**Three-unit nanosatellite for testing new parts in orbit**

**Who needs it**
- A university space department that tests new satellite parts in low Earth orbit and can't wait for room on somebody else's craft.

**What it must do**
- Carry four experiments: fourteen thin-film solar cells on a 53 × 15 mm glass, a nitrogen micro-thruster, a second radio, and a 2.4 GHz transmitter.
- The thruster's valve and nozzle module (15 × 15 mm, 6 mN) and its charges (0.15 g of gas each) are supplied. Gas pressure reaches 7 bar.
- Make at least 6 W in sunlight from any direction, since it tumbles at first. Main supply 12 V.
- Make a quarter turn about any axis within three minutes. Firing the thruster must not spin it.
- Reach the ground station at 146 and 435 MHz in any attitude.

**What it must fit**
- CubeSat Design Specification, three units: section 100 ± 0.1 mm, length 340.5 ± 0.3 mm, rails at least 8.5 mm wide, feet with 6.5 × 6.5 mm of contact, nothing more than 6.5 mm outside the rails.
- Centre of mass at launch within 70 mm of the middle lengthwise and 20 mm sideways.
- At most 3.5 kg.

**Launch and handling**
- Survives shaking equal to 42 g in any direction.
- Electrically dead in the dispenser, even if one contact sticks closed.
- One failed control circuit must not keep anything that unfolds from doing so.
- After a trial opening it is folded and re-armed without opening the body. It is charged while folded.

**Making it**
- One a year. A premium product: reliability comes before cost.
- Built by a small precision workshop, largely by hand, with no budget for moulds or dies.

**Design reasoning**

**Six watts from any side, in 6.5 mm of room**

Two targets pull against each other: power from every direction, and almost no room outside the rails. A triple-junction cell of 68 × 36.5 mm gives 2.3 V × 0.4 A = 0.92 W. With cells on the body alone, end-on sun sees two of them at most, 1.8 W. So the panels fold out: four wings, each hinged at the same end of the body, with seven cells on each face, 6.4 W per face square to the sun.

The opening angle is a compromise. At 90° all four wings are edge-on to sideways sun; at 180° they are edge-on to end-on sun. I take 145°. With hinges square across the body, sideways sun would still fail: the near wing covers the far one and the other two are edge-on, which leaves 0.82 × 6.4 = 5.2 W. So I skew every hinge by 22°, all in one sense. Each tip then swings about 0.63 × 311 = 196 mm aside, opposite wings part in opposite directions, and only their roots still overlap. The worst oblique sun finds about 1.6 wing faces, 10 W before shadows and losses.

A wing is a 1.6 mm FR4 board, 73 mm wide and up to 315 mm long, which is its own wiring. Folded, it ends short of the antenna end, so a service plug and a safety pin go in from the side there.

**Opening and staying open**

A motor would need gearing, a drive and a lead for one stroke in its life. Springs do it. Two sit on each 2.96 mm stainless axle. Each has a rate of 190,000 × 0.5⁴ / (64 × 4 × 21) = 2.2 N mm/rad, so at 140° of preload it still gives 5.4 N mm with the wing open. I estimate 2.7 N mm of drag, so either spring opens the wing alone. The leaves are phosphor bronze, milled, with the axle's bore reamed from both ends in one jig. Two bought plungers per hinge drop 7° conical pins into the moving leaf and wedge it against its stop.

**Holding the wings at 42 g**

Board and cells weigh 0.11 kg, so shaking pulls with 45 N. Ties only at mid-body would leave about 200 mm free to the root, which bows 2.5 to 6 mm depending on how firmly the root holds. There is little over 1 mm to spare. So each wing is tied at four places. Between ties 137 mm is free: 1.2 mm of bow as a simple beam, less because the board runs on past both ties. I expect 0.7 mm.

Polyethylene cord makes the ties. Two milled seats per wing each hold a 40 N spring and two 150 ohm resistors; 12 V puts 1 W into each to melt the cord. A main and a spare circuit each heat one resistor in both seats. Sixteen small rests turn the cords up to the wings. Everything is knotted from outside, and the lock plungers back out by screwdriver, so re-arming leaves the body closed.

**Holding 100 ± 0.1 mm with folded sheet**

The body is two folded halves of 1.52 mm aluminium, about 0.5 kg. Twice that wall would use up the mass margin. Letting the folded corners serve as rails is tempting, but a fold may be 0.25 mm out. So I cut the folds away at three stations and screw separate rails there, through flat sheet, onto machined corners. The section becomes 2 × (46.85 + 1.52 + 0.03 + 1.6) = 100 mm, and the folds don't enter it. Rails are sawn from angle, milled and anodised. The corners belong to two milled end panels and a milled frame in mid-stack.

Inside, eleven boards sit on four M3 rods. Eleven board thicknesses can't be trusted to ± 0.3 mm, so some of the bought spacers are faced to suit.

**Pushing through the centre of mass**

With the wings open the centre of mass lies 43 mm from the middle, toward them. A jet square to the side at mid-body would turn the satellite with 6 mN × 43 mm = 0.26 mN m, more than a wheel's 0.2 mN m peak. The nozzle's swivel head is therefore canted by atan(43.1/49) = 41°, and is aimed at the centre of mass as measured.

The tank is milled from grade 2 titanium with a 1.4 mm wall and a laser-welded plate. It holds 28 cm³, so one charge gives 4.7 bar. A second charge on top would double that, so a relief valve opens at 6.5 bar. I estimate 220 MPa at a 10.5 bar proof test, which must be run.

**Turning**

Coils of 0.06 A m² get about 2.4 µN m from the Earth's field. A quarter turn in three minutes needs some 10 µN m at about 0.055 kg m², so coils only stop the tumbling and unload the wheels. Three bought 12 mm motors turn bronze flywheels of 5.8e-7 kg m²: 1.5 mN m s at 25,000 rpm. That turns the satellite at 0.027 rad/s. With a 15 s run-up at the rated 0.1 mN m, a quarter turn takes about 75 s. The motors' own ball bearings carry the wheels, without gearing.

**Antennas longer than the body**

A quarter wave at 146 MHz is 513 mm, more than the body's length, and the wings have the sides. Rigid rods are out. Four cupped spring-steel tapes of 441 mm coil up in boxes sunk into the antenna end and snap straight when a lid's cord melts. That cord runs over two resistors, as in the seats. A main and a spare circuit on the antenna board heat one each, through separate leads, since a single circuit for both could fail and keep the antenna shut. The boxes need a slanted ramp hollowed to the tape's cup, which nylon powder printing gives without tooling. The antenna board feeds the tapes a quarter turn apart. A 44 mm patch on one side serves 2.4 GHz.

**Leads and order of assembly**

One flat harness with eleven keyed plugs runs along the stack. Leads from wings, seats and side sensors plug into sockets at the boards' edges, through windows that those parts then cover, so a wing or side sensor comes off without opening the shell. The order is: boards fitted out on the bench, stack built up from the wing-end panel, harness, antenna panel, shell halves, rails, then nozzle collar, patch, side sensors, seats, rests and wings.

**Check against the brief**

- Four experiments: met, each has its place; the test cells look out at the wing end. 12 V supply: planned at 1.2 A from the regulator. Its circuit isn't in the model yet, and the loads have still to be added up. Tank at 7 bar: to be tested.
- 6 W from any direction: to be tested; 10 W before shadows and losses.
- Quarter turn in three minutes: met by calculation, about 75 s.
- Thruster must not spin it: to be tested, after the head is aimed.
- Ground contact in any attitude: to be tested. The tapes are short of a quarter wave, and their even feed assumes 50 ohm, so the antenna board's matching must first be worked out for both bands.
- Section and length: 100 and 340.5 mm at nominal size; both must be measured against ± 0.1 and ± 0.3 mm, the first at three stations. Rails are 9.5 mm wide, and the feet that continue them 8.5 mm, which is just the limit, so their tolerance may only go upward.
- Feet: two are bored for switches and keep about 45 mm² against the 42 mm² of a 6.5 mm square. The area is met, the plain square is missed. Unless the dispenser's owner accepts that, the switches must move before release to the sides of the rails, at a place where the dispenser's own rails press them until the satellite is out. That place, and a switch that bears sliding along those rails, have still to be worked out with the owner. The model doesn't have this move: its switches are in the feet.
- 6.5 mm outside the rails: met, 6.2 mm at knuckles and wing screws.
- Centre of mass at launch: folding brings 0.43 kg back by 0.26 m, which leaves it about 6 mm from the middle. Lengthwise met; sideways to be weighed.
- 3.5 kg: not shown yet. The design mass is 3.0 kg; the pieces, with the boards' components, have to be added up and the satellite weighed.
- 42 g: to be tested. The wing's bow is the tightest point.
- Dead in the dispenser: met. Two foot switches lie in series, and the safety pin with them. But one contact stuck open would keep the satellite dead, and everything folded. That stays open: a second line of the same contacts, in parallel, must be added before release and isn't in the model yet.
- One failed circuit: not met while the stop circuit and the 12 V regulator are single. The regulator too needs a spare before release, which isn't in the model yet. Beyond them, each wing and each antenna lid has a main and a spare circuit, eight of them for the lids. Either one alone puts 12² / 150 = 0.96 W into its own resistor at each cord; that this melts it, from cold and in vacuum, is to be tested.
- Re-arming and charging while folded: met.
- Cost: not costed. No piece needs a mould or die.

design.py (build123d, millimetres) builds the pieces and their assembly, and ends with product, the parts list, where each made piece names the folder of its shop programs. Its other words: bodies: what moves as one, the first standing still; joins: how the copies of a body hold; joints: a tree, each at 0 in the pose drawn; lifted: off the floor for this move; stops: copies that meet at the end of a range; followers: pushed along until they touch; springs: their two ends; cables: drawn only; order: each copy with the way it comes from, and how far; show: about six seconds of the product at work; stands: false if it is held, hung or bolted down; bends: pressed aside as the other moves; limbs: a latch, tab or flap that bends as part of its piece; yearly: how many are made in a year; spec: the ratings, loads, sizes and flows of such a product; drives: what moves each axis; balances: it walks, flies, swims or balances. Part 1 of 3:

FILE: design.py
"""A three-unit CubeSat: a stack of boards in a sheet shell, four skew-hinged solar wings, four tape whips."""

from collections import namedtuple
from math import asin, atan2, copysign, cos, degrees, hypot, radians, sin, sqrt, tan

from build123d import *


# ---- Screws
PITCH = {1.6: 0.35, 2: 0.4, 2.5: 0.45, 3: 0.5}  # ISO 261, coarse
FINE = 0.5  # pitch of the M4 to M6 fine threads
CLEAR = {1.6: 1.8, 2: 2.4, 2.5: 2.9, 3: 3.2}  # ISO 273
SINK = 2.24  # ISO 10642 head, in diameters
PILOT = 1.7  # for 2.2 tapping screws
CLINCH = {2: (3.8, 0.6, 5.6, 1.4), 2.5: (4.2, 0.9, 6.3, 1.5)}  # self-clinching nuts: the shank, then the body, across and high
BUSH, BUSH_WALL, BUSH_FLANGE, BUSH_PLAY = (6, 2), 1, 0.8, 0.1  # by its hole

# ---- Frame; x runs along the body toward the wings
SIDE, LENGTH = 100, 340.5  # CubeSat Design Specification, 3U
RAIL, RAIL_T, RAIL_R = 9.525, 1.6, 1  # the standard asks 8.5 and R1; milled from angle, and screwed on
RAIL_SUNK = 0.15  # the screws' heads lie so far under the running faces
RAIL_RELIEF, RAIL_RELIEF_R = 0.4, 4  # a rail bears only over the panels' posts and the support, and clears a fold that is 0.25 out
SKIN = SIDE / 2 - RAIL_T
SHELL_T, SEAM = 1.52, 0.6  # the halves never butt
CORNER_SLOT = 36  # the shell's fold is cut away where a rail is screwed on, so that the rail clamps flat sheet on the spigot
WING_END, ANTENNA_END = 156, -163
PANEL_T, PANEL_R = 2, 3
SHELL_FROM, SHELL_TO = ANTENNA_END + PANEL_T, WING_END - PANEL_T
COATS = 0.03  # what anodising adds to spigot, shell and rail together
SPIGOT = SKIN - SHELL_T - COATS  # cut to suit the sheet as measured, so that the rails close at 100 +- 0.1 whatever the folds are
SPIGOT_R, RIM_T, RIM_H = 2, 2, 7
POST_IN, POST_H, POCKET_R = 34, 13, 4.2
HINGE_LUG_IN, HINGE_LUG_T = 19.5, 6
FOOT, FOOT_R = 8.5, 1.5  # leaves the standard's 6.5 x 6.5 of contact
FOOT_AT, FOOT_H = (SIDE - FOOT) / 2, LENGTH / 2 + ANTENNA_END
RAIL_SCREW, RAIL_THREAD, PANEL_SCREWS = 43.5, 4, (5.5, 10)
SUPPORT_H, SUPPORT_SCREWS = 10.4, (3, 7.4)  # a frame in mid-stack, cut to the spigot's size like the panels
SUPPORT_BAR, SUPPORT_BAR_H, SUPPORT_R = (37, 40), 4, 8  # its sides pass inside the harness, and clear of the thruster's board
ROD_AT, ROD_L, ROD_IN = 38, 315, 6
HEIGHT = 319.2  # of the body's axis over the tip of the lowest whip
CENTRE_X = 43.1  # the centre of mass with the wings open

# ---- Stack: each board with the spacer under it, from the wing end
BOARD, BOARD_T, BOARD_R, NOTCH, NOTCH_Y = 90, 1.6, 2, 27, 42.5
SPACER_D = 6  # those beside the support and at the antenna end are faced to suit the stack
STACK = {"tracker": 5, "regulator": 15, "second radio": 15, "computer": 20, "first radio": 30, "thruster": 30,
         "transmitter": 20, "attitude": 20, "deployment": 30, "battery": 20, "antenna": 30, "end": 30}  # battery and wheels balance the wings
SPACER_X, BOARD_X, _x = {}, {}, WING_END - POST_H
for _name, _gap in STACK.items():
    SPACER_X[_name] = _x
    BOARD_X[_name] = _x - _gap - SUPPORT_H * (_name == "thruster")
    _x = BOARD_X[_name] - BOARD_T
BOARDS = list(STACK)[:-1]
SUPPORT_X = BOARD_X["thruster"] + SUPPORT_H
RAIL_HOLES = [(x, side * RAIL_SCREW) for side, k in ((1, 0), (-1, 1))
              for x in (WING_END - PANEL_SCREWS[k], SUPPORT_X - SUPPORT_SCREWS[1 - k], ANTENNA_END + PANEL_SCREWS[1 - k])]
RAIL_LANDS = [(ANTENNA_END, ANTENNA_END + POST_H), (SUPPORT_X - SUPPORT_H, SUPPORT_X), (WING_END - POST_H, WING_END)]
CABLE_WAYS = {"tracker": [(3, 0, 14)], "attitude": [(3, 0, 14)], "transmitter": [(1, 0, 8)], "antenna": [(0, 26.5, 9), (2, 20, 22)]}  # edge, place and width
CABLE_WAY_DEEP = 4
HEADER, HEADER_X, HEADER_Y, PLUG, PLUG_IN, KEY = (23, 6, 5), -20.5, 39.2, (21, 3.4), 4, (2, 0.4)  # 2 x 10 ways at 2 mm
HARNESS_W, HARNESS_T, HARNESS_Z, HARNESS_END = 25, 0.8, 44, 5
PLUG_X = [BOARD_X[name] - BOARD_T - HEADER[2] / 2 for name in BOARDS]
SHIELD, SHIELD_AT, SHIELD_T, SHIELD_BOSS, SHIELD_THREAD = (64, 50, 10), (0, -17), 2, 7, 5
SHIELD_HOLES = [(i * (SHIELD[0] - SHIELD_BOSS) / 2, j * (SHIELD[1] - SHIELD_BOSS) / 2) for i in (-1, 1) for j in (-1, 1)]

# ---- Wing hinge; its own y is the axle, and the folded wing lies toward -x
HINGE_X, HINGE_Z, HINGE_SHIFT, SKEW, OPEN = 154, 53.2, -8, 22, 145
BASE_Z = SKIN - HINGE_Z
AXLE_D, AXLE_PLAY, AXLE_THREAD, AXLE_END, AXLE_RELIEF = 3, 0.04, 2.5, 3, (1.8, 1.5)
KNUCKLE_R, FIXED_KNUCKLE, OUTER_KNUCKLE, MID_KNUCKLE, HOOD_Y = 3, (26, 32), (22.5, 25.9), 5.4, 9
AXLE_SHOULDER, AXLE_START = FIXED_KNUCKLE[1] - AXLE_RELIEF[1] - 0.2, FIXED_KNUCKLE[1] - 0.2  # the thread's relief lies inside the knuckle
SWING = 3.3  # room round the axle for the other leaf
LEAF_T, LEAF_W, RELIEF = 2, 24, 0.6
FIXED_OUTLINE = [(3, 32), (-3, 32), (-11, 39), (-24, 31), (-24, -24), (-12, -38), (-3, -32), (3, -32)]
LEAF_SCREWS = [(-16, 27), (-18, -11)]  # into the wing panel, and into a nut in the shell
WING_LEAF_T, WING_LEAF_Y, WING_SCREWS = 2.6, (-32, 32), [(-17, 26), (-17, -17)]
RIB_W, HOOD_W, TOOL_R = 10, 8, 1.3  # the wing's root is pushed against the ribs, which square it to the axle
BOSS_X, BOSS_W, GUSSET = 11, 16, 26
LOCK_Y, LOCK_Z, LOCK_D, LOCK_TIP = 3.2, -0.5, 2.8, 1.7  # each pin drops until its tip is so far from the axis
LOCK_TAPER = 7  # self-locking: the pin's cone lies along one flank of its hole, and wedges the leaf against its stop
PLUNGER_D, PLUNGER_L, PLUNGER_PIN, PLUNGER_GUIDE, PLUNGER_X = 5, 10, 2.6, 3, 3.5  # 145 N a pin from the wing's rebound bends it with 90 MPa
PLUNGER_STROKE = (-0.15, 1.45)  # on from the locked place, to take up play, and back
Spring = namedtuple("Spring", "wire r pitch coils leg preload floor spread")  # one leg's tip lies on a floor so far under the axis; the other is spread from it
HINGE_SPRING = Spring(0.5, 2, 0.56, 21, 7, 140, -BASE_Z - LEAF_T, OPEN)  # each 5.4 N mm open and 10.9 folded, against 2.7 of drag
SPRING_Y = (HOOD_Y + OUTER_KNUCKLE[0]) / 2
TACT, TACT_H, TACT_BUTTON, TACT_TRAVEL, TACT_AT, TACT_WINDOW = 4, 1.9, (1.6, 3), 1.1, (-14, 8), 5  # the folded leaf presses it 0.8
TACT_LIP = 0.25
LEAD_GROOVE, SWITCH_WAY, WING_WAY = (2.4, 1), [TACT_AT, (-10.5, -16.5)], [(-21, -32), (-8.5, -26)]  # under the body's leaf, to the window in the shell
WING_PADS = (-31.5, -34)  # the lead folds away under the wing

# ---- Wing
WING_L, WING_W, WING_T = 311, 73, 1.6
CELLS, CELL_PITCH, CELL_FIRST, CELL_W, CELL_T, CELL_GAP = 7, 38, -42, 68, 0.3, 1.5
CELL_X = [CELL_FIRST - k * CELL_PITCH for k in range(CELLS)]
LINK, LINK_TAB = (1.2, 66), (16, 2.5)  # the strip on a cell's front contact, and its tab over the bypass diode
LINK_T, LINK_LOOP, LINK_FOOT, LINK_LEG, LINK_LEGS = 0.025, 0.2, (-1.1, -0.3), 6, (-24, 0, 24)  # three legs loop down to the board in the gap

# ---- Hold-down: each seat's cord is hitched at its middle on a spring. Both legs run over two resistors and under a pin; one goes straight on, the other back round
# the seat's nose, and each passes under the pin of a rest and up to an eye in the wing's margin. So four ties hold a wing, and one melt in each seat frees them.
SEAT_X, SEAT_BLOCK, SEAT_FLANGE, SEAT_PAD = -69, (30, 28, 40.3, 3.6), (22, 20, 2), 35
SEAT_H, SEAT_FLOOR, SEAT_SCREWS, SEAT_SLOT = HINGE_Z - SKIN, 0.5, [(-8, 24.2), (8, 24.2)], 2.6
LIP_PLAY, LIP_H, LIP_SLOPE = 0.6, 1.8, 30  # the lips keep the cells off the pads; they slope all the way from the pad, so they can't wedge the wing
CORD_D, CORD_Y, CORD_Z, CORD_HOLE, CORD_HOLE_Z, EYE_D = 0.5, 35.3, 2.5, 1.6, 2, 0.8
CORD_SPRING_X, CUTTER_X, GUIDE_X, GUIDE_Z, GUIDE_PIN, GUIDE_PLAY = 2.5, -2.2, -7, 2.4, (1.5, 8), 0.05
CORD_SPRING = (0.8, 4, 6, 10, 9)  # wire, outside, coils, free and fitted length; 18 N/mm, and the cord is tied with it drawn up to 7.8: 20 N a leg
REST, REST_X = (10, 5.3), (30, -105)  # at 42 g a tie bears 12 N, and the folded wing bows 0.7 either way, with 1.4 of room
REST_AT, REST_NOTCH, REST_SCREW = (2, SEAT_PAD + REST[1] / 2), (3.2, 1.2), 4.2  # its middle and its screw, from the pin; the cord rises in the notch
TIE_X = [x + copysign((GUIDE_PIN[0] + CORD_D) / 2, x - SEAT_X) for x in REST_X]
KICK_X, KICK_BODY, KICK_PIN, KICK_PROUD, KICK_TRAVEL = 13.25, (1.8, 4.4), 1, 1.5, 1.7  # a spring pin in each seat pushes the freed wing off with 1.1 N
CUTTER, CUTTER_PLAY, CUTTER_LINE, CUTTER_PADS, CUTTER_WAYS = (6.6, 9, 0.8), 0.2, 1.2, -3, 1.3  # the small board under the resistors, for wings and lids alike
RESISTOR, RESISTOR_PITCH = (1.4, 3.6), 2.4  # MELF 0204

# ---- Sun sensors, cell experiment, nozzle collar, patch
SENSOR, SENSOR_H, SENSOR_R, SENSOR_X, SENSOR_END_AT = 30, 3.1, 2, -125, (-18, -25)
SENSOR_SCREWS, SENSOR_LEAD = [(-12, -12), (12, 12)], 6
SENSOR_SEAT, SENSOR_ROOM, SENSOR_BOARD = (23, 0.8), (14, 18, 2.2), (21, 0.6)
SENSOR_PEGS, PEG_D, PEG_HOLE = [(-8, 0), (8, 2)], 1.5, 1.6  # they centre the board under the aperture within 0.1, and take it one way round only
WINDOW, WINDOW_T, WINDOW_PLAY = 8, 0.5, 0.2
QUADRANT, APERTURE = (10.6, 8.8, 1.26), 2.7  # the spot covers the cross of a 5 x 5 quadrant diode 0.8 below and 0.1 off centre, up to 55 degrees
FRAME, FRAME_AT, FRAME_ROW, FRAME_RECESS = (70, 34, 8), (0, 22), 2, (57, 16, 1)
PATCHES, PATCH_PITCH, PATCH_SIZE = (7, 2), (7.6, 8), 5
FRAME_SEAT, FRAME_ROOM, FRAME_THREAD = (59, 28, 4.6), (55, 17, 6), 4
FRAME_SCREWS = [(i * 32.2, j * 9) for i in (-1, 1) for j in (-1, 1)]
TEST_BOARD, TEST_GLASS, TEST_LEAD = (58, 27), (53, 15, 1.1), (-22, -8)
COLLAR_D, COLLAR_H, COLLAR_BORE = 22, 3, 9
COLLAR_SCREWS, NOZZLE_HOLE = [(0, -7.7), (0, 7.7)], 8
PATCH, PATCH_SOCKET = 44, (2.6, 2, 1.25)  # S-band patch on the far face, and the U.FL socket on its back

# ---- Antennas; a box's x points where its whip leans, and z out of the end face
BOX_Y, BOX_TURN, CANT, WHIP_AT = 27.5, 4, 44, (18.9, 30)
WHIP_L, WHIP_W, WHIP_ROOT, WHIP_HOLE, WHIP_FOLD = 441, 6.35, 20, 4.5, 46
WHIP_T, WHIP_CUP = 0.08, 10.1  # cupped to this radius, EI is 2300 N mm2: it carries its own weight to 770; coiled at R8 it has 1230 MPa, and bears 1400
TAG_D, TAG_T, TAG_TAIL, TAG_EAR, TAG_EYE = 5, 0.3, (4.2, 2.4), 3.2, (1, 2.2)  # the feed's solder tag, sweated onto the whip's bare root
BOX_X, BOX_W, BOX_H, BOX_IN, BOX_PLAY = (-7, 33), 11, 43, 7, 0.4  # the coil lies on the whip's own ramp, under the lid, and rolls up it
BOX_SCREWS, BOX_PILOT, FEED_X, FEED_D, DRIVER_D = [(8, 0), (28, 0)], 7, 0, 2, 4.5
LID_AT, LID_R, LID_TOP, LID_T, LID_W, LID_PIN, LID_BORE, LID_OPEN = (-3, 41.2), 1.5, 1.8, 1.5, 6.3, 1, 1.4, 90
LID_SPRING, LID_SLOT = Spring(0.2, 0.8, 0.23, 9, 5, 25, LID_TOP, 90 + LID_OPEN), (6, 3)  # 0.15 N mm open and 0.67 shut
LID_CORD_X, LID_CORD_Z, LID_EYE = 24, 38.3, 1.5  # the cord runs from the lid over the resistors to an eye in the shelf's wall
SHELF, SHELF_Z, SHELF_WALL, LID_SOCKET_X = (11, 9.2, 2.5), 37, (1.5, 3.6), 37.5
KILL_BODY, KILL_PIN, KILL_GUIDE, KILL_PLAY, KILL_SLOT, KILL_LEAD = (5, 7), 2.5, 2.5, 0.1, 2.4, (29, 40.5)  # in two opposite feet
KILL_PROUD, KILL_TRAVEL = 2, 2.5  # beyond the feet, and in all
PORT_X, PORT_Y = {"pin": -15, "service": 5.5}, -40.5  # safety pin and service plug come from the side, between the folded wing's tip and the feet's ends
PORT, PORT_EARS, PORT_SCREWS, SAFETY_PIN, SERVICE_MOUTH = (10, 12, 6), (20, 6, 2), [(-7.5, 0), (7.5, 0)], 3.5, (8.4, 4)

# ---- Attitude module
WHEEL_D, WHEEL_L, WHEEL_BORE, WHEEL_WEB, WHEEL_GAP = 17.7, 10, 14.5, 3.2, 1  # 5.8e-7 kg m2: 1.5 mN m s at 25,000 rpm
GRUB, GRUB_L, GRUB_BORE = 1.6, 4, (1.8, 3.5)
MOTOR_D, MOTOR_L, MOTOR_SHAFT, MOTOR_PILOT, MOTOR_SCREW, MOTOR_THREAD = 12, 7, 2, (3, 1), 4, 3
BRACKET, BRACKET_T, BRACKET_AT, WALL_W, WALL_H = 36, 3, (-9, -27), 20, 22
WHEEL_OUT, WHEEL_Z, BRACKET_SCREWS, HEAD_ROOM = 26, 13, [(7, 7), (9, 30), (30, 9)], (3.4, 1.7)
CORE_D, CORE_L, CORE_Z, WINDING_D, WINDING_L = 5, 60, 8, 11, 46
SADDLE, SADDLE_BORE, SADDLE_X, ROD_COIL_AT = (5, 9, 12.5), 5.1, 26.5, -38
AIR_COIL, AIR_R, AIR_T, AIR_IN, AIR_GROOVE, AIR_LUG = 64, 9, 5, 52, (3.5, 3), 6
AIR_SCREWS = [(-23, -23), (23, 23)]

# ---- Battery, two in series by two in parallel
CELL_D, CELL_L, BATTERY_PITCH, BATTERY_Y = 18.4, 65, 19.3, -1.5  # IEC 18650
BATTERY_X = [(k - 1.5) * BATTERY_PITCH for k in range(4)]
CRADLE, CRADLE_BORE, CRADLE_Y, CRADLE_SCREW = (88.5, 12, 12.5), 18.75, 19, 41.2  # the cells are bedded in silicone, 3.3 above the board
BATTERY_Z = CRADLE[2]
STRAP = (27, 6, 0.3)

# ---- Thruster; its own z is the jet, and z = 0 the closing plate's face
PLENUM, PLENUM_X = (84, 16, 34), 26
PLENUM_T = 1.4
PLENUM_RIB, RIB_H, RIB_R = 14, 1.5, 4.2
PLATE_T, PLATE_LIP, PLATE_PLAY = 4, 3, 0.05  # the weld lies 2.2 below the glands; a cap holds in the plate by five turns, which bear 3 kN against 27 N of gas
SEAT_INNER, SEAT_PITCH, SEAT_D, GLAND, ORING = 9.5, 8.9, 6, (8.1, 0.8), (6, 1)  # squeezed 20%
SEATS = [side * (SEAT_INNER + k * SEAT_PITCH) for side in (-1, 1) for k in range(4)]
CHARGED = [x for x in SEATS if abs(x) > SEAT_INNER]
LUG, LUG_X = (8, 6, 7), 25  # two lugs behind the tank
EAR_X, EAR_Z, EAR_SLOPE, EAR_SCREW, EAR_THREAD = 44.5, (-12, -6), 30, 42.3, 4  # and an ear on each round end, ahead of its centre of mass
CAP_D, CAP_FLANGE, CAP_HEX, CAP_H, CAP_NECK, CAP_L, CAP_THREAD = 8.7, 0.8, 6, 2.5, (5, 1.2), 5, (4, 4)
TUBE_D, TUBE_L, TUBE_BORE, TUBE_DEEP, NIPPLE_L, NIPPLE_BORE, NIPPLE_RELIEF = 5.2, 11, 4.2, 8.5, 3.2, 1.8, (3.2, 1.1)
BEAD_D, BEAD_L, PIN_D, PIN_Y, PIN_H = 3.46, 3, 0.6, 0.9, 6
VALVE_D, VALVE_L, VALVE_NECK, VALVE_BORE = 15, 15, 4, 0.8
NOZZLE_D, NOZZLE_L, NOZZLE_EXIT = 5, 4, 1.4
NOZZLE_CANT = degrees(atan2(CENTRE_X, PLENUM_X + VALVE_NECK + VALVE_L + NOZZLE_L))  # the thrust passes through the centre of mass
RELIEF_L = 8
STRIP, STRIP_Z, STRIP_DROP, STRIP_PLUG = (24, 11.5, 1), 3.5, 1.75, (10, 3, 4)
STRIP_HOLE, STRIP_PAD, STRIP_WIRE = 3.4, (1.3, 2.7), 0.5  # the pins stand free in the hole, however a cap stops, and two wires join them to the strip
STRIP_X, STRIP_PLUG_X, STRIP_WAYS = SEAT_INNER + 2 * SEAT_PITCH, PLENUM_X + STRIP_Z + STRIP[2] + STRIP_PLUG[1] / 2, 2.5

# ---- Keyed sockets on the boards
SOCKETS = {
    "regulator": {"test cells": (33, 12), "sun": (33, -12)},
    "battery": {"poles": (0, 39), "foot 1": (26, 39), "foot 2": (-28, -40), "pin": (-15, -40), "service": (-1, -40), "middle": (13, -40)},
    "attitude": {"wheel x": (-16, -2), "wheel y": (35, -21), "wheel z": (35, -5), "rod x": (-15, -27), "rod y": (-28, -10), "air coil": (35, 10)},
    "thruster": {"valve": (38, -13), "pressure": (38, 13)},
    "radio": {"coax": (34, 22)},
    "transmitter": {"coax": (-34, 22)},
    "antenna": {"first coax": (15.5, 36), "second coax": (15.5, 27), "sun": (-15.5, -27)},
}

# ---- Sockets that look outward at a board's edge, by their place across each face; plugged from outside, through windows that the outer parts cover
EDGE_SOCKETS = {"wing": ("tracker", -27.5), "switch": ("tracker", -20.5), "cutters": ("deployment", -24), "sun": ("antenna", 0)}
EDGE_IN, EDGE_H = 3.4, 1.5  # their middle, from the edge and above the board
EDGE_X = {name: BOARD_X[board] - BOARD_T - EDGE_H for name, (board, _) in EDGE_SOCKETS.items()}
SHELL_WINDOWS = [((EDGE_X["wing"], (EDGE_SOCKETS["wing"][1] + EDGE_SOCKETS["switch"][1]) / 2), (6.4, 15)), ((SEAT_X, EDGE_SOCKETS["cutters"][1]), (6.4, 9)), ((SENSOR_X, 0), (14, 10))]
SHELL_WINDOW_R = 1.5

LOW, HIGH = (Align.CENTER, Align.CENTER, Align.MIN), (Align.CENTER, Align.CENTER, Align.MAX)
QUARTERS = [Rot(0, 0, 90 * k) for k in range(4)]
FACES = [Rot(90 * k, 0, 0) for k in range(4)]  # top, near, bottom, far
ON_AXLE = Rot(0, 0, -SKEW) * Pos(0, HINGE_SHIFT)
HINGE = Pos(HINGE_X, 0, HINGE_Z) * ON_AXLE


def xy(place):
    return place.position.X, place.position.Y


def looking(at, toward):
    """A place whose z points that way."""
    return Plane(origin=at, z_dir=toward).location


def flat(points, z):
    return [Pos(x, y, z) for x, y in points]


def under(points, z):
    return [Pos(x, y, z) * Rot(180, 0, 0) for x, y in points]


def shifted(points, by):
    return [(x + by[0], y + by[1]) for x, y in points]


def hole(places, d, depth):
    with Locations(*places):
        Cylinder(d / 2, depth, align=HIGH, mode=Mode.SUBTRACT)


def tapped(places, d, depth):
    """A blind thread, drilled three pitches deeper."""
    hole(places, d, depth)
    hole(places, d - PITCH[d], depth + 3 * PITCH[d])


def countersunk(places, d, depth, sunk=0):
    hole(places, CLEAR[d], depth)
    with Locations(*places):
        Cone(d / 2, SINK * d / 2 + sunk, (SINK - 1) * d / 2 + sunk, align=HIGH, mode=Mode.SUBTRACT)


def pad(size, z, height, r=0, at=(0, 0), mode=Mode.ADD):
    """A rectangle with corners of radius r, extruded from z."""
    with BuildSketch(Plane.XY.offset(z)) as outline:
        with Locations(at):
            RectangleRounded(size[0], size[1], r) if r else Rectangle(size[0], size[1])
    extrude(outline.sketch, amount=height, mode=mode)


def pocket(size, z, height, r=0, at=(0, 0)):
    pad(size, z, height, r, at, Mode.SUBTRACT)


def block(x, y, z, mode=Mode.ADD):
    """A box from its three spans."""
    with Locations((sum(x) / 2, sum(y) / 2, sum(z) / 2)):
        Box(abs(x[1] - x[0]), abs(y[1] - y[0]), abs(z[1] - z[0]), mode=mode)


def turned(*profile):
    """A solid of revolution about z from (radius, z) corners."""
    with BuildSketch(Plane.XZ) as section:
        Polygon(*profile, align=None)
    revolve(section.sketch, Axis.Z)


def both(span):
    return span, (-span[1], -span[0])


def corner(at, near, far):
    """The places of a corner's two rail screws, at those heights."""
    return [looking((RAIL_SCREW, at, near), (0, 1, 0)), looking((at, RAIL_SCREW, far), (1, 0, 0))]


# ================================================================ Frame
def on_shell(pattern, faces=(0, 1, 3)):
    """The places of a face's pattern that fall in the upper half of the shell."""
    every = [FACES[k] * Pos(x, y, SKIN) for k in faces for x, y in pattern]
    return [place for place in every if place.position.Z > -SEAM]


LUG_XY, HINGE_NUT_XY = [xy(HINGE * Pos(*at)) for at in LEAF_SCREWS]
HOLD_DOWN_SCREWS = [at for side in (-1, 1) for at in (*[(SEAT_X + x, side * y) for x, y in SEAT_SCREWS], *[(x + side * REST_SCREW, side * REST_AT[1]) for x in REST_X])]
SHELL_NUTS = on_shell(shifted(SENSOR_SCREWS, (SENSOR_X, 0)) + HOLD_DOWN_SCREWS) + on_shell(COLLAR_SCREWS, (1, 3))
HINGE_NUTS = on_shell([HINGE_NUT_XY])
FOLD, CORNER_SLOTS = SKIN - 2 * SHELL_T, [(sum(land) / 2 - CORNER_SLOT / 2, sum(land) / 2 + CORNER_SLOT / 2) for land in RAIL_LANDS]
SHELL_CUTS = [(place, size) for at, size in SHELL_WINDOWS for place in on_shell([at])]
NOZZLE_HOLES = on_shell([(0, 0)], (1, 3))
SHELL_DRILLS = [(on_shell(RAIL_HOLES), CLEAR[2]), (on_shell([LUG_XY]), CLEAR[2.5]), (SHELL_NUTS, CLINCH[2][0]), (HINGE_NUTS, CLINCH[2.5][0])]


def make_shell_half():
    with BuildPart() as shell:
        with BuildSketch(Plane.YZ.offset(SHELL_FROM)):
            RectangleRounded(2 * SKIN, 2 * SKIN, 2 * SHELL_T)
            RectangleRounded(2 * (SKIN - SHELL_T), 2 * (SKIN - SHELL_T), SHELL_T, mode=Mode.SUBTRACT)
            with Locations((0, SEAM / 2)):
                Rectangle(SIDE, SIDE, align=(Align.CENTER, Align.MAX), mode=Mode.SUBTRACT)
        extrude(amount=SHELL_TO - SHELL_FROM)
        for span in CORNER_SLOTS:
            for across in both((FOLD, SIDE)):
                block(span, across, (FOLD, SIDE), Mode.SUBTRACT)
        for place, size in SHELL_CUTS:
            with BuildSketch(Plane(place)):
                RectangleRounded(*size, SHELL_WINDOW_R)
            extrude(amount=-SHELL_T, mode=Mode.SUBTRACT)
        for places, d in [(NOZZLE_HOLES, NOZZLE_HOLE), *SHELL_DRILLS]:
            hole(places, d, SHELL_T)
    return shell.part


RAIL_PLACES = [FACES[0 if y > 0 else 3] * Pos(x, y, SIDE / 2) for x, y in RAIL_HOLES]
RAIL_SPANS = [(a[1], b[0]) for a, b in zip(RAIL_LANDS, RAIL_LANDS[1:])]


def make_rail():
    with BuildPart() as rail:
        with BuildSketch(Plane.YZ.offset(SHELL_FROM)) as section:
            with Locations((SIDE / 2, SIDE / 2)):
                Rectangle(RAIL, RAIL_T, align=Align.MAX)
                Rectangle(RAIL_T, RAIL, align=Align.MAX)
            fillet(max(section.vertices(), key=lambda v: v.X + v.Y), RAIL_R)
        extrude(amount=SHELL_TO - SHELL_FROM)
        for start, end in RAIL_SPANS:
            pocket((end - start, 2 * (SKIN + RAIL_RELIEF)), 0, SKIN + RAIL_RELIEF, RAIL_RELIEF_R, ((start + end) / 2, 0))
        countersunk(RAIL_PLACES, 2, RAIL_T, RAIL_SUNK)
    return rail.part


RODS = [xy(turn * Pos(ROD_AT, ROD_AT)) for turn in QUARTERS]
PANEL_TAPS = [turn * place for turn in QUARTERS for place in corner(SPIGOT, -PANEL_SCREWS[0], -PANEL_SCREWS[1])]
HINGE_TAPS = [turn * looking((LUG_XY[1], SPIGOT, LUG_XY[0] - WING_END), (0, 1, 0)) for turn in QUARTERS]


def end_panel(foot_h, lug_in=POST_IN):
    """What both end panels share: a lid with four feet, and a rim with four posts that enters the shell. A post may run on as a lug."""
    pad((2 * SKIN, 2 * SKIN), 0, -PANEL_T, PANEL_R)
    for turn in QUARTERS:
        pad((FOOT, FOOT), -PANEL_T, PANEL_T + foot_h, FOOT_R, xy(turn * Pos(FOOT_AT, FOOT_AT)))
    pad((2 * SPIGOT, 2 * SPIGOT), -PANEL_T, PANEL_T - POST_H, SPIGOT_R)
    with BuildSketch(Plane.XY.offset(-RIM_H)) as gaps, PolarLocations(0, 4), Locations((-POST_IN, 0)):
        Rectangle(POST_IN + lug_in, SIDE / 2, align=Align.MIN)
    extrude(gaps.sketch, amount=-POST_H, mode=Mode.SUBTRACT)
    with BuildSketch(Plane.XY.offset(-PANEL_T)) as hollow, PolarLocations(0, 4), Locations((-POST_IN, 0)):
        RectangleRounded(POST_IN + lug_in, SPIGOT - RIM_T, POCKET_R, align=Align.MIN)
        RectangleRounded(2 * POST_IN, SPIGOT - HINGE_LUG_T, POCKET_R, align=Align.MIN)
    extrude(hollow.sketch, amount=-POST_H, mode=Mode.SUBTRACT)
    tapped(PANEL_TAPS, 2, RAIL_THREAD)


def make_wing_panel():
    with BuildPart() as panel:
        end_panel(LENGTH / 2 - WING_END, HINGE_LUG_IN)
        hole(HINGE_TAPS, 2.5, HINGE_LUG_T)
        tapped(under(RODS, -POST_H), 3, ROD_IN + 1)
        hole(flat(shifted(SENSOR_SCREWS, SENSOR_END_AT), 0), 2, PANEL_T)
        hole(flat(shifted(FRAME_SCREWS, FRAME_AT), 0), CLEAR[2], PANEL_T)
        hole(flat([SENSOR_END_AT, *shifted([TEST_LEAD], FRAME_AT)], 0), SENSOR_LEAD, PANEL_T)
    return panel.part


BOXES = [turn * Rot(0, 0, 90 - BOX_TURN) * Pos(0, -BOX_Y) for turn in QUARTERS]
SHELF_AT = (LID_CORD_X + CUTTER_LINE, -(BOX_W + SHELF[1]) / 2)
KILL_AT = [turn * Pos(FOOT_AT, FOOT_AT) for turn in QUARTERS[::2]]
PORTS = {name: (x, PORT_Y) for name, x in PORT_X.items()}
PORT_HOLES = [at for port in PORTS.values() for at in shifted(PORT_SCREWS, port)]
ANTENNA_BUSHES = [*[xy(turn * Pos(*KILL_LEAD)) for turn in QUARTERS[::2]], *PORTS.values()]


def make_antenna_panel():
    with BuildPart() as panel:
        end_panel(FOOT_H)
        hole(flat(RODS, 0), CLEAR[3], POST_H)
        with BuildSketch():  # a window for each box, and one through which its cord is tied
            with Locations(*[box * Pos(sum(BOX_X) / 2, 0) for box in BOXES]):
                RectangleRounded(BOX_X[1] - BOX_X[0] + 2 * BOX_PLAY, BOX_W + 2 * BOX_PLAY, 3)
            with Locations(*[box * Pos(SHELF_AT[0], SHELF_AT[1] + BOX_W / 4) for box in BOXES]):
                RectangleRounded(SHELF[0], SHELF[1] + BOX_W / 2, 3)
        extrude(amount=-PANEL_T, mode=Mode.SUBTRACT)
        hole(flat(SENSOR_SCREWS + PORT_HOLES, 0), 2, PANEL_T)
        hole([Pos(0, 0)], SENSOR_LEAD, PANEL_T)
        hole(flat(ANTENNA_BUSHES, 0), BUSH[0], PANEL_T)
        hole([at * Pos(0, 0, FOOT_H) for at in KILL_AT], KILL_BODY[0] + KILL_PLAY, FOOT_H)
        with Locations(*KILL_AT):  # the way out for the switch's leads
            Box(FOOT, KILL_SLOT, FOOT_H, align=(Align.MAX, Align.CENTER, Align.MIN), mode=Mode.SUBTRACT)
    return panel.part


SUPPORT_TAPS = [turn * place for turn in QUARTERS for place in corner(SPIGOT, *SUPPORT_SCREWS)]


def make_stack_support():
    with BuildPart() as support:
        with BuildSketch():
            RectangleRounded(2 * SPIGOT, 2 * SPIGOT, SPIGOT_R)
            RectangleRounded(2 * SUPPORT_BAR[0], 2 * SUPPORT_BAR[0], SUPPORT_R, mode=Mode.SUBTRACT)
            with PolarLocations(SUPPORT_BAR[1], 4):
                RectangleRounded(SPIGOT, 2 * POST_IN, POCKET_R, align=(Align.MIN, Align.CENTER), mode=Mode.SUBTRACT)
        extrude(amount=SUPPORT_H)
        for size in ((SIDE, 2 * POST_IN), (2 * POST_IN, SIDE)):  # four posts are left standing
            pocket(size, SUPPORT_BAR_H, SUPPORT_H)
        hole(flat(RODS, SUPPORT_H), CLEAR[3], SUPPORT_H)
        tapped(SUPPORT_TAPS, 2, RAIL_THREAD)
    return support.part


# ================================================================ Wings
def knuckle(span):
    with Locations(Pos(0, sum(span) / 2) * Rot(90, 0, 0)):
        Cylinder(KNUCKLE_R, abs(span[1] - span[0]))


LOCK_TAPS = [looking((BOSS_X, side * LOCK_Y, LOCK_Z), (1, 0, 0)) for side in (-1, 1)]
LOCK_HOLES = [Rot(0, LOCK_TAPER - OPEN, 0) * looking((KNUCKLE_R, side * LOCK_Y, 0), (1, 0, 0)) for side in (-1, 1)]


def make_body_leaf():
    with BuildPart() as leaf:
        with BuildSketch(Plane.XY.offset(BASE_Z)):
            Polygon(*FIXED_OUTLINE, align=None)
            Polygon((KNUCKLE_R, -GUSSET), (BOSS_X, -BOSS_W / 2), (BOSS_X, BOSS_W / 2), (KNUCKLE_R, GUSSET), align=None)
        extrude(amount=LEAF_T)
        block((SWING, BOSS_X), (-BOSS_W / 2, BOSS_W / 2), (BASE_Z, KNUCKLE_R))
        pocket((2 * SWING, 2 * FIXED_KNUCKLE[0]), BASE_Z + LEAF_T, -RELIEF)
        with Locations(Rot(0, OPEN, 0)):  # the face on which the open leaf stops
            Box(BOSS_X, 2 * BOSS_W, SWING, align=(Align.MAX, Align.CENTER, Align.MAX), mode=Mode.SUBTRACT)
        for span in both(FIXED_KNUCKLE):
            block((-KNUCKLE_R, KNUCKLE_R), span, (BASE_Z, 0))
            knuckle(span)
        hole([looking((0, FIXED_KNUCKLE[1], 0), (0, 1, 0))], AXLE_D, 2 * FIXED_KNUCKLE[1])
        hole(LOCK_TAPS, PLUNGER_D, BOSS_X - SWING)
        countersunk(flat(LEAF_SCREWS, BASE_Z + LEAF_T), 2.5, LEAF_T)
        pocket((TACT_WINDOW, TACT_WINDOW), BASE_Z, LEAF_T, TOOL_R, TACT_AT)
        with BuildSketch(Plane.XY.offset(BASE_Z)):
            for start, end in (SWITCH_WAY, WING_WAY):
                SlotCenterPoint((Vector(start) + Vector(end)) / 2, end, LEAD_GROOVE[0])
        extrude(amount=LEAD_GROOVE[1], mode=Mode.SUBTRACT)
    return leaf.part


def make_wing_leaf():
    with BuildPart() as leaf:
        with BuildSketch(Plane.XY.offset(-WING_LEAF_T)) as plate:
            with Locations((-SWING, sum(WING_LEAF_Y) / 2)):
                Rectangle(LEAF_W - SWING, WING_LEAF_Y[1] - WING_LEAF_Y[0], align=(Align.MAX, Align.CENTER))
            chamfer(plate.vertices().group_by(Axis.X)[0], 4)
        extrude(amount=WING_LEAF_T)
        for span in both((HOOD_Y, OUTER_KNUCKLE[1])):
            block((-RIB_W, -SWING), span, (0, KNUCKLE_R))
        for span in both(OUTER_KNUCKLE):
            block((-SWING, 0), span, (-WING_LEAF_T, KNUCKLE_R))
        block((-SWING, 0), (-MID_KNUCKLE, MID_KNUCKLE), (-WING_LEAF_T, 0))
        for span in (*both(OUTER_KNUCKLE), (-MID_KNUCKLE, MID_KNUCKLE)):
            knuckle(span)
            block((-KNUCKLE_R / 2, 0), span, (-KNUCKLE_R, 0))
        for side in (-1, 1):  # a hood over each spring's legs
            pocket((2 * HOOD_W, OUTER_KNUCKLE[0] - HOOD_Y), -KNUCKLE_R, KNUCKLE_R + HINGE_SPRING.r + HINGE_SPRING.wire / 2, TOOL_R, (0, side * SPRING_Y))
            pocket((2 * (SWING + TOOL_R), LEAF_W), 0, -WING_LEAF_T, TOOL_R, (0, side * (OUTER_KNUCKLE[1] + LEAF_W / 2)))  # room for the body's knuckle
        hole([looking((0, OUTER_KNUCKLE[1], 0), (0, 1, 0))], AXLE_D, 2 * OUTER_KNUCKLE[1])
        hole(LOCK_HOLES, LOCK_D, KNUCKLE_R)
        hole(flat(WING_SCREWS, 0), 2.5, WING_LEAF_T)
    return leaf.part


def make_axle():
    half, r, neck = FIXED_KNUCKLE[1], (AXLE_D - AXLE_PLAY) / 2, AXLE_RELIEF[0] / 2
    end = [(r, AXLE_SHOULDER - 0.25), (AXLE_THREAD / 2, AXLE_SHOULDER), (neck, AXLE_SHOULDER), (neck, AXLE_START), (AXLE_THREAD / 2, AXLE_START),
           (AXLE_THREAD / 2, half + AXLE_END - 0.3), (AXLE_THREAD / 2 - 0.3, half + AXLE_END), (0, half + AXLE_END)]
    with BuildPart() as axle:
        turned(*[(x, -z) for x, z in reversed(end)], *end)
    return axle.part


def leg_dip(s):
    return degrees(asin((s.floor - s.wire / 2) / hypot(s.leg, s.r)) - atan2(s.r, s.leg))


def wrap(s):
    return 360 * s.coils + 180 - s.spread - leg_dip(s)


def spring_legs(s):
    """Root and tip of the fixed leg, then of the moving one."""
    half = s.pitch * wrap(s) / 360 / 2
    fixed, moving = Rot(0, -leg_dip(s), 0) * Pos(0, -half, -s.r), Rot(0, s.spread, 0) * Pos(0, half, s.r)
    return [p.position for p in (fixed, fixed * Pos(-s.leg, 0), moving, moving * Pos(-s.leg, 0))]


def make_torsion_spring(s):
    root, tip, last_root, last_tip = spring_legs(s)
    with BuildPart() as spring:
        with BuildSketch(Plane.XZ):
            Circle(s.r + s.wire / 2)
            Circle(s.r - s.wire / 2, mode=Mode.SUBTRACT)
        extrude(amount=last_root.Y + s.wire, both=True)
        for a, b in ((root, tip), (last_root, last_tip)):
            with Locations(looking(a, b - a)):
                Cylinder(0.49 * s.wire, s.leg, align=LOW)
    return spring.part


WING_ROOT = [(-RIB_W / cos(radians(SKEW)) + y * tan(radians(SKEW)), y) for y in (-WING_W / 2, WING_W / 2)]
WING_OUTLINE = [(-WING_L, WING_W / 2), (-WING_L, -WING_W / 2), *WING_ROOT]
WING_HOLES = [xy(ON_AXLE * Pos(*at)) for at in WING_SCREWS]
WING_EYES = [(x - HINGE_X, side * CORD_Y) for x in TIE_X for side in (1, -1)]


def make_wing_board():
    with BuildPart() as wing:
        with BuildSketch():
            Polygon(*WING_OUTLINE, align=None)
        extrude(amount=WING_T)
        hole(flat(WING_HOLES, WING_T), CLEAR[2.5], WING_T)
        hole(flat(WING_EYES, WING_T), EYE_D, WING_T)
    return wing.part


def make_cell_link():
    edge, (heel, toe) = -CELL_GAP - LINK[0], LINK_FOOT
    with BuildPart() as link:
        with BuildSketch(Plane.XY.offset(CELL_T)):
            with Locations((edge, 0)):
                Rectangle(LINK[0] + LINK_T, LINK[1], align=(Align.MIN, Align.CENTER))
            with BuildLine():
                arc = ThreePointArc((edge, LINK_TAB[0] / 2), (edge - LINK_TAB[1], 0), (edge, -LINK_TAB[0] / 2))
                Line(arc @ 1, arc @ 0)
            make_face()
        extrude(amount=LINK_T)
        with BuildSketch(*[Plane.XZ.offset(y) for y in LINK_LEGS]):
            with Locations((LINK_LOOP - CELL_GAP, CELL_T)):
                Circle(LINK_LOOP)
                Circle(LINK_LOOP - LINK_T, mode=Mode.SUBTRACT)
                Rectangle(CELL_GAP, CELL_T, align=(Align.CENTER, Align.MAX), mode=Mode.SUBTRACT)
            with Locations((heel, 0)):
                Rectangle(LINK_T, CELL_T, align=(Align.MAX, Align.MIN))
                Rectangle(toe - heel, LINK_T, align=Align.MIN)
        extrude(amount=LINK_LEG / 2, both=True)
    return link.part


def make_solar_cell():
    with BuildPart() as cell:
        block((-CELL_PITCH, -CELL_GAP), (-CELL_W / 2, CELL_W / 2), (0, CELL_T))
    return cell.part


SEAT_CUTTER = Pos(CUTTER_X, CORD_Y - CUTTER_LINE, SEAT_FLOOR)
SEAT_GUIDE = looking((GUIDE_X, SEAT_BLOCK[2], GUIDE_Z), (0, 1, 0))
SEAT_CORD = looking((CUTTER_X, CORD_Y, CORD_HOLE_Z), (-1, 0, 0))
SEAT_KICK = Pos(KICK_X, CORD_Y)
LIP_Y, LIP_TOP = WING_W / 2 + LIP_PLAY, SEAT_H + LIP_H


def make_wing_seat():
    (length, inner, outer, height), (_, coil, _, _, fitted) = SEAT_BLOCK, CORD_SPRING
    nose = (CORD_Y - SEAT_SLOT / 2 - inner) / 2
    with BuildPart() as seat:
        pad((SEAT_FLANGE[0], inner + nose - SEAT_FLANGE[1]), 0, SEAT_FLANGE[2], 2, (0, (inner + nose + SEAT_FLANGE[1]) / 2))
        with BuildSketch():
            with Locations((0, (outer + inner) / 2)):
                RectangleRounded(length, outer - inner, 1)
            with Locations((nose - length / 2, inner + nose)):  # the nose, round which one leg of the cord turns back
                Rectangle(nose, 2 * nose, align=(Align.MAX, Align.CENTER), mode=Mode.SUBTRACT)
                Circle(nose)
            SlotCenterPoint((-length / 2, CORD_Y), (nose - length / 2, CORD_Y), SEAT_SLOT, mode=Mode.SUBTRACT)
        extrude(amount=LIP_TOP)
        with BuildSketch(Plane.YZ):  # a step that clears the cells, the pad for the wing's margin, and the sloped lip
            Polygon((inner, height), (SEAT_PAD, height), (SEAT_PAD, SEAT_H), (LIP_Y, SEAT_H), (LIP_Y + LIP_H * tan(radians(LIP_SLOPE)), LIP_TOP), (inner, LIP_TOP), align=None)
        extrude(amount=length, both=True, mode=Mode.SUBTRACT)
        pocket((fitted, coil + 2 * TOOL_R), SEAT_FLOOR, LIP_TOP, TOOL_R, (CORD_SPRING_X + fitted / 2, CORD_Y))
        pocket([size + 2 * CUTTER_PLAY for size in CUTTER[:2]], SEAT_FLOOR, LIP_TOP, TOOL_R, xy(SEAT_CUTTER))
        block((-length, CUTTER_X), (CORD_Y - SEAT_SLOT / 2, CORD_Y + SEAT_SLOT / 2), (SEAT_FLOOR, LIP_TOP), Mode.SUBTRACT)  # the cord's way out
        block((CUTTER_X - SEAT_SLOT / 2, CUTTER_X + SEAT_SLOT / 2), (SEAT_FLANGE[1], CORD_Y), (SEAT_FLOOR, LIP_TOP), Mode.SUBTRACT)  # the leads' way, and the slot down which they pass
        with BuildSketch():
            with Locations((CUTTER_X, SEAT_FLANGE[1])):
                SlotOverall(2 * (inner - SEAT_FLANGE[1]), SEAT_SLOT, rotation=90)
        extrude(amount=SEAT_FLOOR, mode=Mode.SUBTRACT)
        hole([SEAT_CORD], CORD_HOLE, CORD_SPRING_X + 1 - CUTTER_X)
        hole([SEAT_KICK * Pos(0, 0, SEAT_H)], KICK_BODY[0] + GUIDE_PLAY, SEAT_H)
        hole([SEAT_GUIDE], GUIDE_PIN[0] + GUIDE_PLAY, GUIDE_PIN[1])
        countersunk(flat(SEAT_SCREWS, SEAT_FLANGE[2]), 2, SEAT_FLANGE[2])
    return seat.part


REST_GUIDE = looking((0, SEAT_PAD + REST[1], GUIDE_Z), (0, 1, 0))
REST_HOLE = Pos(REST_SCREW, REST_AT[1], SEAT_H)


def make_wing_rest():
    with BuildPart() as rest:
        pad(REST, 0, SEAT_H, at=REST_AT)
        pocket(REST_NOTCH, 0, SEAT_H, at=(0, SEAT_PAD + REST_NOTCH[1] / 2))
        hole([REST_GUIDE], GUIDE_PIN[0] + GUIDE_PLAY, REST[1])
        countersunk([REST_HOLE], 2, SEAT_H)
    return rest.part


KICK_GUIDE, KICK_COLLAR = 0.6, (1.4, 0.4)


def make_kick_barrel():
    d, length = KICK_BODY
    with BuildPart() as barrel:
        Cylinder(d / 2, length, align=LOW)
        hole([Pos(0, 0, length)], KICK_PIN + 0.04, KICK_GUIDE)
        hole([Pos(0, 0, length - KICK_GUIDE)], KICK_COLLAR[0] + 0.06, KICK_COLLAR[1] + KICK_TRAVEL)
    return barrel.part


def make_kick_pin():
    r, (collar, thick), top = KICK_PIN / 2, KICK_COLLAR, KICK_BODY[1] - KICK_GUIDE
    with BuildPart() as pin:
        turned((0, top - thick), (collar / 2, top - thick), (collar / 2, top), (r, top), (r, SEAT_H + KICK_PROUD), (0, SEAT_H + KICK_PROUD))
        fillet(pin.edges().sort_by(Axis.Z)[-1], 0.3)
    return pin.part


def make_cord_spring():
    wire, outer, _, _, fitted = CORD_SPRING
    with BuildPart() as spring:
        Cylinder(outer / 2, fitted, align=LOW)
        hole([Pos(0, 0, fitted)], outer - 2 * wire, fitted)
    return spring.part


CUTTER_RESISTORS = [(side * RESISTOR_PITCH / 2, CUTTER_LINE) for side in (-1, 1)]


def make_cutter_board():
    with BuildPart() as board:
        pad(CUTTER, 0, CUTTER[2], 1.2)
    return board.part


def make_melt_resistor():
    with BuildPart() as resistor:
        with Locations((0, 0, RESISTOR[0] / 2)):
            Cylinder(RESISTOR[0] / 2, RESISTOR[1], rotation=(90, 0, 0))
        pad((RESISTOR[0] / 2, RESISTOR[1]), 0, RESISTOR[0] / 2)  # its solder
    return resistor.part


PIN_COLLAR = (PLUNGER_PIN + 0.8, 0.6)


def make_plunger_body():
    with BuildPart() as body:
        Cylinder(PLUNGER_D / 2, PLUNGER_L, align=HIGH)
        chamfer(body.edges().filter_by(GeomType.CIRCLE), 0.3)
        hole([Pos(0, 0, 0)], PLUNGER_PIN + 0.03, PLUNGER_GUIDE)
        hole([Pos(0, 0, -PLUNGER_GUIDE)], PIN_COLLAR[0] + 0.06, PIN_COLLAR[1] + PLUNGER_STROKE[1] - PLUNGER_STROKE[0])
        pocket((2 * PLUNGER_D, 0.8), -PLUNGER_L, 1)
    return body.part


def make_plunger_pin():
    r, taper, top, collar = PLUNGER_PIN / 2, radians(LOCK_TAPER), PLUNGER_X - LOCK_TIP, PLUNGER_STROKE[0] - PLUNGER_GUIDE
    tip = (LOCK_D / 2 + LOCK_TIP * sin(taper)) / cos(taper) + LOCK_Z
    with BuildPart() as pin:
        turned((0, collar - PIN_COLLAR[1]), (PIN_COLLAR[0] / 2, collar - PIN_COLLAR[1]), (PIN_COLLAR[0] / 2, collar), (r, collar), (r, top - (r - tip) / tan(taper)), (tip, top), (0, top))
        fillet(pin.edges().sort_by(Axis.Z)[-1], 0.15)
    return pin.part


def make_wing_switch():
    with BuildPart() as switch:
        pad((TACT, TACT), 0, TACT_H, 0.6)
        hole([Pos(0, 0, TACT_H)], TACT_BUTTON[0] + 0.1, TACT_LIP)
        hole([Pos(0, 0, TACT_H - TACT_LIP)], TACT_BUTTON[0] + 0.9, TACT_LIP + TACT_TRAVEL)
    return switch.part


def make_wing_switch_button():
    (d, top), low, high = TACT_BUTTON, TACT_H - 2 * TACT_LIP, TACT_H - TACT_LIP
    with BuildPart() as button:
        turned((0, low), (d / 2 + 0.4, low), (d / 2 + 0.4, high), (d / 2, high), (d / 2, top), (0, top))
    return button.part

# ================================================================ What sits on the faces
def make_sensor_case():
    with BuildPart() as case:
        pad((SENSOR, SENSOR), 0, SENSOR_H, SENSOR_R)
        pocket((SENSOR_SEAT[0],) * 2, 0, SENSOR_SEAT[1], 4)
        pocket(SENSOR_ROOM, 0, SENSOR_ROOM[2], 2.2)
        with Locations(*flat(SENSOR_PEGS, SENSOR_SEAT[1])):
            Cylinder(PEG_D / 2, SENSOR_BOARD[1], align=HIGH)
        pocket((WINDOW + 2 * WINDOW_PLAY,) * 2, SENSOR_H, -WINDOW_T, 1.3)
        hole([Pos(0, 0, SENSOR_H)], APERTURE, SENSOR_H)
        countersunk(flat(SENSOR_SCREWS, SENSOR_H), 2, SENSOR_H)
    return case.part


def make_sensor_window():
    with BuildPart() as window:
        pad((WINDOW, WINDOW), 0, WINDOW_T, 1.2)
    return window.part


def make_sensor_board():
    with BuildPart() as board:
        pad((SENSOR_BOARD[0],) * 2, 0, SENSOR_BOARD[1], 4)
        hole(flat(SENSOR_PEGS, SENSOR_BOARD[1]), PEG_HOLE, SENSOR_BOARD[1])
    return board.part


def make_quadrant_diode():
    with BuildPart() as diode:
        pad(QUADRANT, 0, QUADRANT[2])
    return diode.part


def make_test_frame():
    with BuildPart() as frame:
        pad(FRAME, 0, FRAME[2], 1)
        pocket(FRAME_SEAT, 0, FRAME_SEAT[2], 2.2)
        pocket(FRAME_ROOM, 0, FRAME_ROOM[2], 2.2, (0, FRAME_ROW))
        pocket(FRAME_RECESS, FRAME[2], -FRAME_RECESS[2], 2.2, (0, FRAME_ROW))
        with BuildSketch():
            with Locations((0, FRAME_ROW)), GridLocations(*PATCH_PITCH, *PATCHES):
                RectangleRounded(PATCH_SIZE, PATCH_SIZE, 1.1)
        extrude(amount=FRAME[2], mode=Mode.SUBTRACT)
        tapped(under(FRAME_SCREWS, 0), 2, FRAME_THREAD + 1)
    return frame.part


def make_test_board():
    with BuildPart() as board:
        pad(TEST_BOARD, 0, BOARD_T, 2.2)
    return board.part


def make_test_cells():
    with BuildPart() as glass:
        pad(TEST_GLASS, 0, TEST_GLASS[2], 1.5)
    return glass.part


def make_nozzle_collar():
    r, bore = COLLAR_D / 2, COLLAR_BORE / 2
    with BuildPart() as collar:
        turned((bore, 0), (r, 0), (r, COLLAR_H - 0.5), (r - 0.5, COLLAR_H), (bore, COLLAR_H))
        countersunk(flat(COLLAR_SCREWS, COLLAR_H), 2, COLLAR_H)
    return collar.part


def make_patch():
    with BuildPart() as patch:
        pad((PATCH, PATCH), 0, BOARD_T, BOARD_R)
        countersunk(under(COLLAR_SCREWS, 0), 2, BOARD_T)
    return patch.part


def make_patch_socket():
    base, d, height = PATCH_SOCKET
    with BuildPart() as socket:
        pad((base, base), 0, 0.35)
        Cylinder(d / 2, height, align=LOW)
    return socket.part


# ================================================================ Antennas
WHIP = Pos(WHIP_AT[0], 0, WHIP_AT[1]) * Rot(0, -CANT, 0) * Pos(-WHIP_ROOT, 0)
WHIP_SCREW = WHIP * Pos(WHIP_HOLE, 0, WHIP_CUP - sqrt((WHIP_CUP - WHIP_T - TAG_T) ** 2 - 1.9 ** 2))  # the head's rim bears on the tag's flanks
FEED_EYE = WHIP * looking((WHIP_HOLE - TAG_TAIL[0] + TAG_T, 0, TAG_EYE[1]), (1, 0, 0))
LID = Pos(LID_AT[0], 0, LID_AT[1])
LID_COIL = LID * Plane(origin=(0, 0, 0), x_dir=(0, 0, 1), z_dir=(1, 0, 0)).location
BOX_CUTTER = Pos(SHELF_AT[0], SHELF_AT[1] + SHELF_WALL[0] / 2, SHELF_Z) * Rot(0, 0, 90)
ACROSS_WHIP = Plane(WHIP * Plane.YZ.location)


def make_antenna_box():
    (back, front), wall, ledge, rise = BOX_X, LID_AT[0] - LID_TOP, BOX_H - LID_T, tan(radians(CANT))
    foot, shelf_y = (WHIP * Pos(-2, 0, 1)).position, -BOX_W / 2 - SHELF[1]
    with BuildPart() as box:
        pad((front - back, BOX_W), 0, BOX_H, 2.5, ((back + front) / 2, 0))
        with BuildSketch(Plane.XZ):
            Polygon((foot.X, foot.Z), (foot.X + (ledge - foot.Z) / rise, ledge), (front, ledge), (front, BOX_H), (wall, BOX_H), (wall, foot.Z + (foot.X - wall) / rise), align=None)
        extrude(amount=BOX_IN / 2, both=True, mode=Mode.SUBTRACT)
        with BuildSketch(ACROSS_WHIP.offset(-2)):  # the ramp is hollowed to the tape's cup
            with Locations((0, WHIP_CUP)):
                Circle(WHIP_CUP)
            Rectangle(BOX_IN, 3, mode=Mode.INTERSECT)
        extrude(amount=WHIP_FOLD, mode=Mode.SUBTRACT)
        pad(SHELF, SHELF_Z, -SHELF[2], at=SHELF_AT)
        pad((SHELF[0], SHELF_WALL[0]), SHELF_Z, SHELF_WALL[1], at=(SHELF_AT[0], shelf_y + SHELF_WALL[0] / 2))
        hole([looking((LID_CORD_X, shelf_y, LID_CORD_Z), (0, -1, 0))], LID_EYE, -shelf_y)
        hole([LID * looking((0, BOX_W / 2, 0), (0, 1, 0))], LID_PIN + 0.1, BOX_W)
        hole([WHIP_SCREW], PILOT, BOX_PILOT)
        hole([WHIP_SCREW * Rot(180, 0, 0)], DRIVER_D, BOX_H)
        hole(under(BOX_SCREWS, 0), PILOT, BOX_PILOT)
        hole(under([(FEED_X, 0)], 0), FEED_D, BOX_H / 2)
    return box.part


def make_antenna_lid():
    slot, width = (-LID_SLOT[1] / 2, LID_SLOT[1] / 2), (-LID_W / 2, LID_W / 2)
    with BuildPart() as lid:
        block((0, BOX_X[1] - LID_AT[0]), width, (LID_TOP - LID_T, LID_TOP))
        block((0, LID_SLOT[0] + 1), width, (-LID_R, LID_TOP))
        Cylinder(LID_R, LID_W, rotation=(90, 0, 0))
        Cylinder(LID_BORE / 2, LID_W, rotation=(90, 0, 0), mode=Mode.SUBTRACT)
        block((-LID_R, LID_R), slot, (-LID_R, LID_TOP), Mode.SUBTRACT)  # room for the spring's coils, then for its leg
        block((0, LID_SLOT[0]), slot, (-LID_R, LID_SPRING.r + LID_SPRING.wire / 2), Mode.SUBTRACT)
        hole([Pos(LID_CORD_X - LID_AT[0], 0, LID_TOP)], LID_EYE, LID_T)
    return lid.part


def make_whip():
    with BuildPart() as whip:
        with BuildSketch(Plane.YZ):
            with Locations((0, WHIP_CUP)):
                Circle(WHIP_CUP)
                Circle(WHIP_CUP - WHIP_T, mode=Mode.SUBTRACT)
            Rectangle(WHIP_W, WHIP_CUP, mode=Mode.INTERSECT)
        extrude(amount=WHIP_L)
        hole([Pos(WHIP_HOLE, 0, 1)], CLEAR[2], 1)
    return whip.part


def make_whip_tag():
    heel = WHIP_HOLE - TAG_TAIL[0]
    with BuildPart() as tag:
        with BuildSketch():
            with Locations((WHIP_HOLE, 0)):
                Circle(TAG_D / 2)
                Rectangle(*TAG_TAIL, align=(Align.MAX, Align.CENTER))
                Circle(CLEAR[2] / 2, mode=Mode.SUBTRACT)
        extrude(amount=TAG_EAR)
        with Locations(Pos(0, 0, WHIP_CUP) * Rot(0, 90, 0)):  # it is pressed to the tape's cup, and its ear stands up
            Cylinder(WHIP_CUP - WHIP_T, WHIP_ROOT, align=LOW, mode=Mode.INTERSECT)
            with Locations((0, 0, heel + TAG_T)):
                Cylinder(WHIP_CUP - WHIP_T - TAG_T, WHIP_ROOT, align=LOW, mode=Mode.SUBTRACT)
        hole([WHIP.inverse() * FEED_EYE], TAG_EYE[0], TAG_T)
    return tag.part


KILL_TIP, KILL_COLLAR = FOOT_H + KILL_PROUD, KILL_BODY[1] - KILL_GUIDE


def make_dispenser_switch():
    with BuildPart() as switch:
        Cylinder(KILL_BODY[0] / 2, KILL_BODY[1], align=LOW)
        chamfer(switch.edges().filter_by(GeomType.CIRCLE), 0.3)
        hole([Pos(0, 0, KILL_BODY[1])], KILL_PIN + 0.06, KILL_GUIDE)
        hole([Pos(0, 0, KILL_COLLAR)], KILL_PIN + 1.1, 1 + KILL_TRAVEL)
    return switch.part


def make_dispenser_plunger():
    r = KILL_PIN / 2
    with BuildPart() as plunger:
        turned((0, KILL_COLLAR - 1), (r + 0.5, KILL_COLLAR - 1), (r + 0.5, KILL_COLLAR), (r, KILL_COLLAR), (r, KILL_TIP - 0.4), (r - 0.4, KILL_TIP), (0, KILL_TIP))
    return plunger.part


PORT_MOUTH = Plane.XZ.offset(SKIN + PORT_Y).shift_origin((0, -SKIN - PORT_Y, PORT[2] / 2))


def side_socket():
    """A block with two ears, whose mouth is flush with the side of the body."""
    pad(PORT, 0, PORT[2], 0.5, (0, PORT[1] / 2 - SKIN - PORT_Y))
    pad(PORT_EARS, 0, PORT_EARS[2], 1)
    hole(flat(PORT_SCREWS, PORT_EARS[2]), CLEAR[2], PORT_EARS[2])


def make_safety_socket():
    with BuildPart() as socket:
        side_socket()
        hole([PORT_MOUTH.location], SAFETY_PIN + 0.1, PORT[1] - 0.5)
    return socket.part


def make_service_socket():
    with BuildPart() as socket:
        side_socket()
        with BuildSketch(PORT_MOUTH):
            Trapezoid(*SERVICE_MOUTH, 80)
        extrude(amount=-SERVICE_MOUTH[1], mode=Mode.SUBTRACT)
    return socket.part


# ================================================================ Boards; x points to the nozzle, y to the harness
THRUSTER = Plane(origin=(PLENUM_X, 0, PLENUM[1] / 2), x_dir=(0, 1, 0), z_dir=(1, 0, 0)).location
LUG_TAPS = [looking((side * LUG_X, -PLENUM[1] / 2, -PLENUM[2] - LUG[2] / 2), (0, -1, 0)) for side in (-1, 1)]
EAR_TAPS = [looking((side * EAR_SCREW, -PLENUM[1] / 2, sum(EAR_Z) / 2), (0, -1, 0)) for side in (-1, 1)]
ROD_COILS = [Pos(0, ROD_COIL_AT), Pos(ROD_COIL_AT, 0) * Rot(0, 0, 90)]
SADDLES = [coil * Pos(side * SADDLE_X, 0) for coil in ROD_COILS for side in (-1, 1)]
CRADLE_HOLES = [(i * CRADLE_SCREW, BATTERY_Y + j * CRADLE_Y) for j in (-1, 1) for i in (-1, 1)]
BOX_HOLES = [xy(box * Pos(*at)) for box in BOXES for at in BOX_SCREWS]
FEEDS, FEED_HOLE = [xy(box * Pos(FEED_X, 0)) for box in BOXES], 1
SOCKETS["antenna"].update({f"lid {k + 1}": xy(box * Pos(LID_SOCKET_X, 0)) for k, box in enumerate(BOXES)})
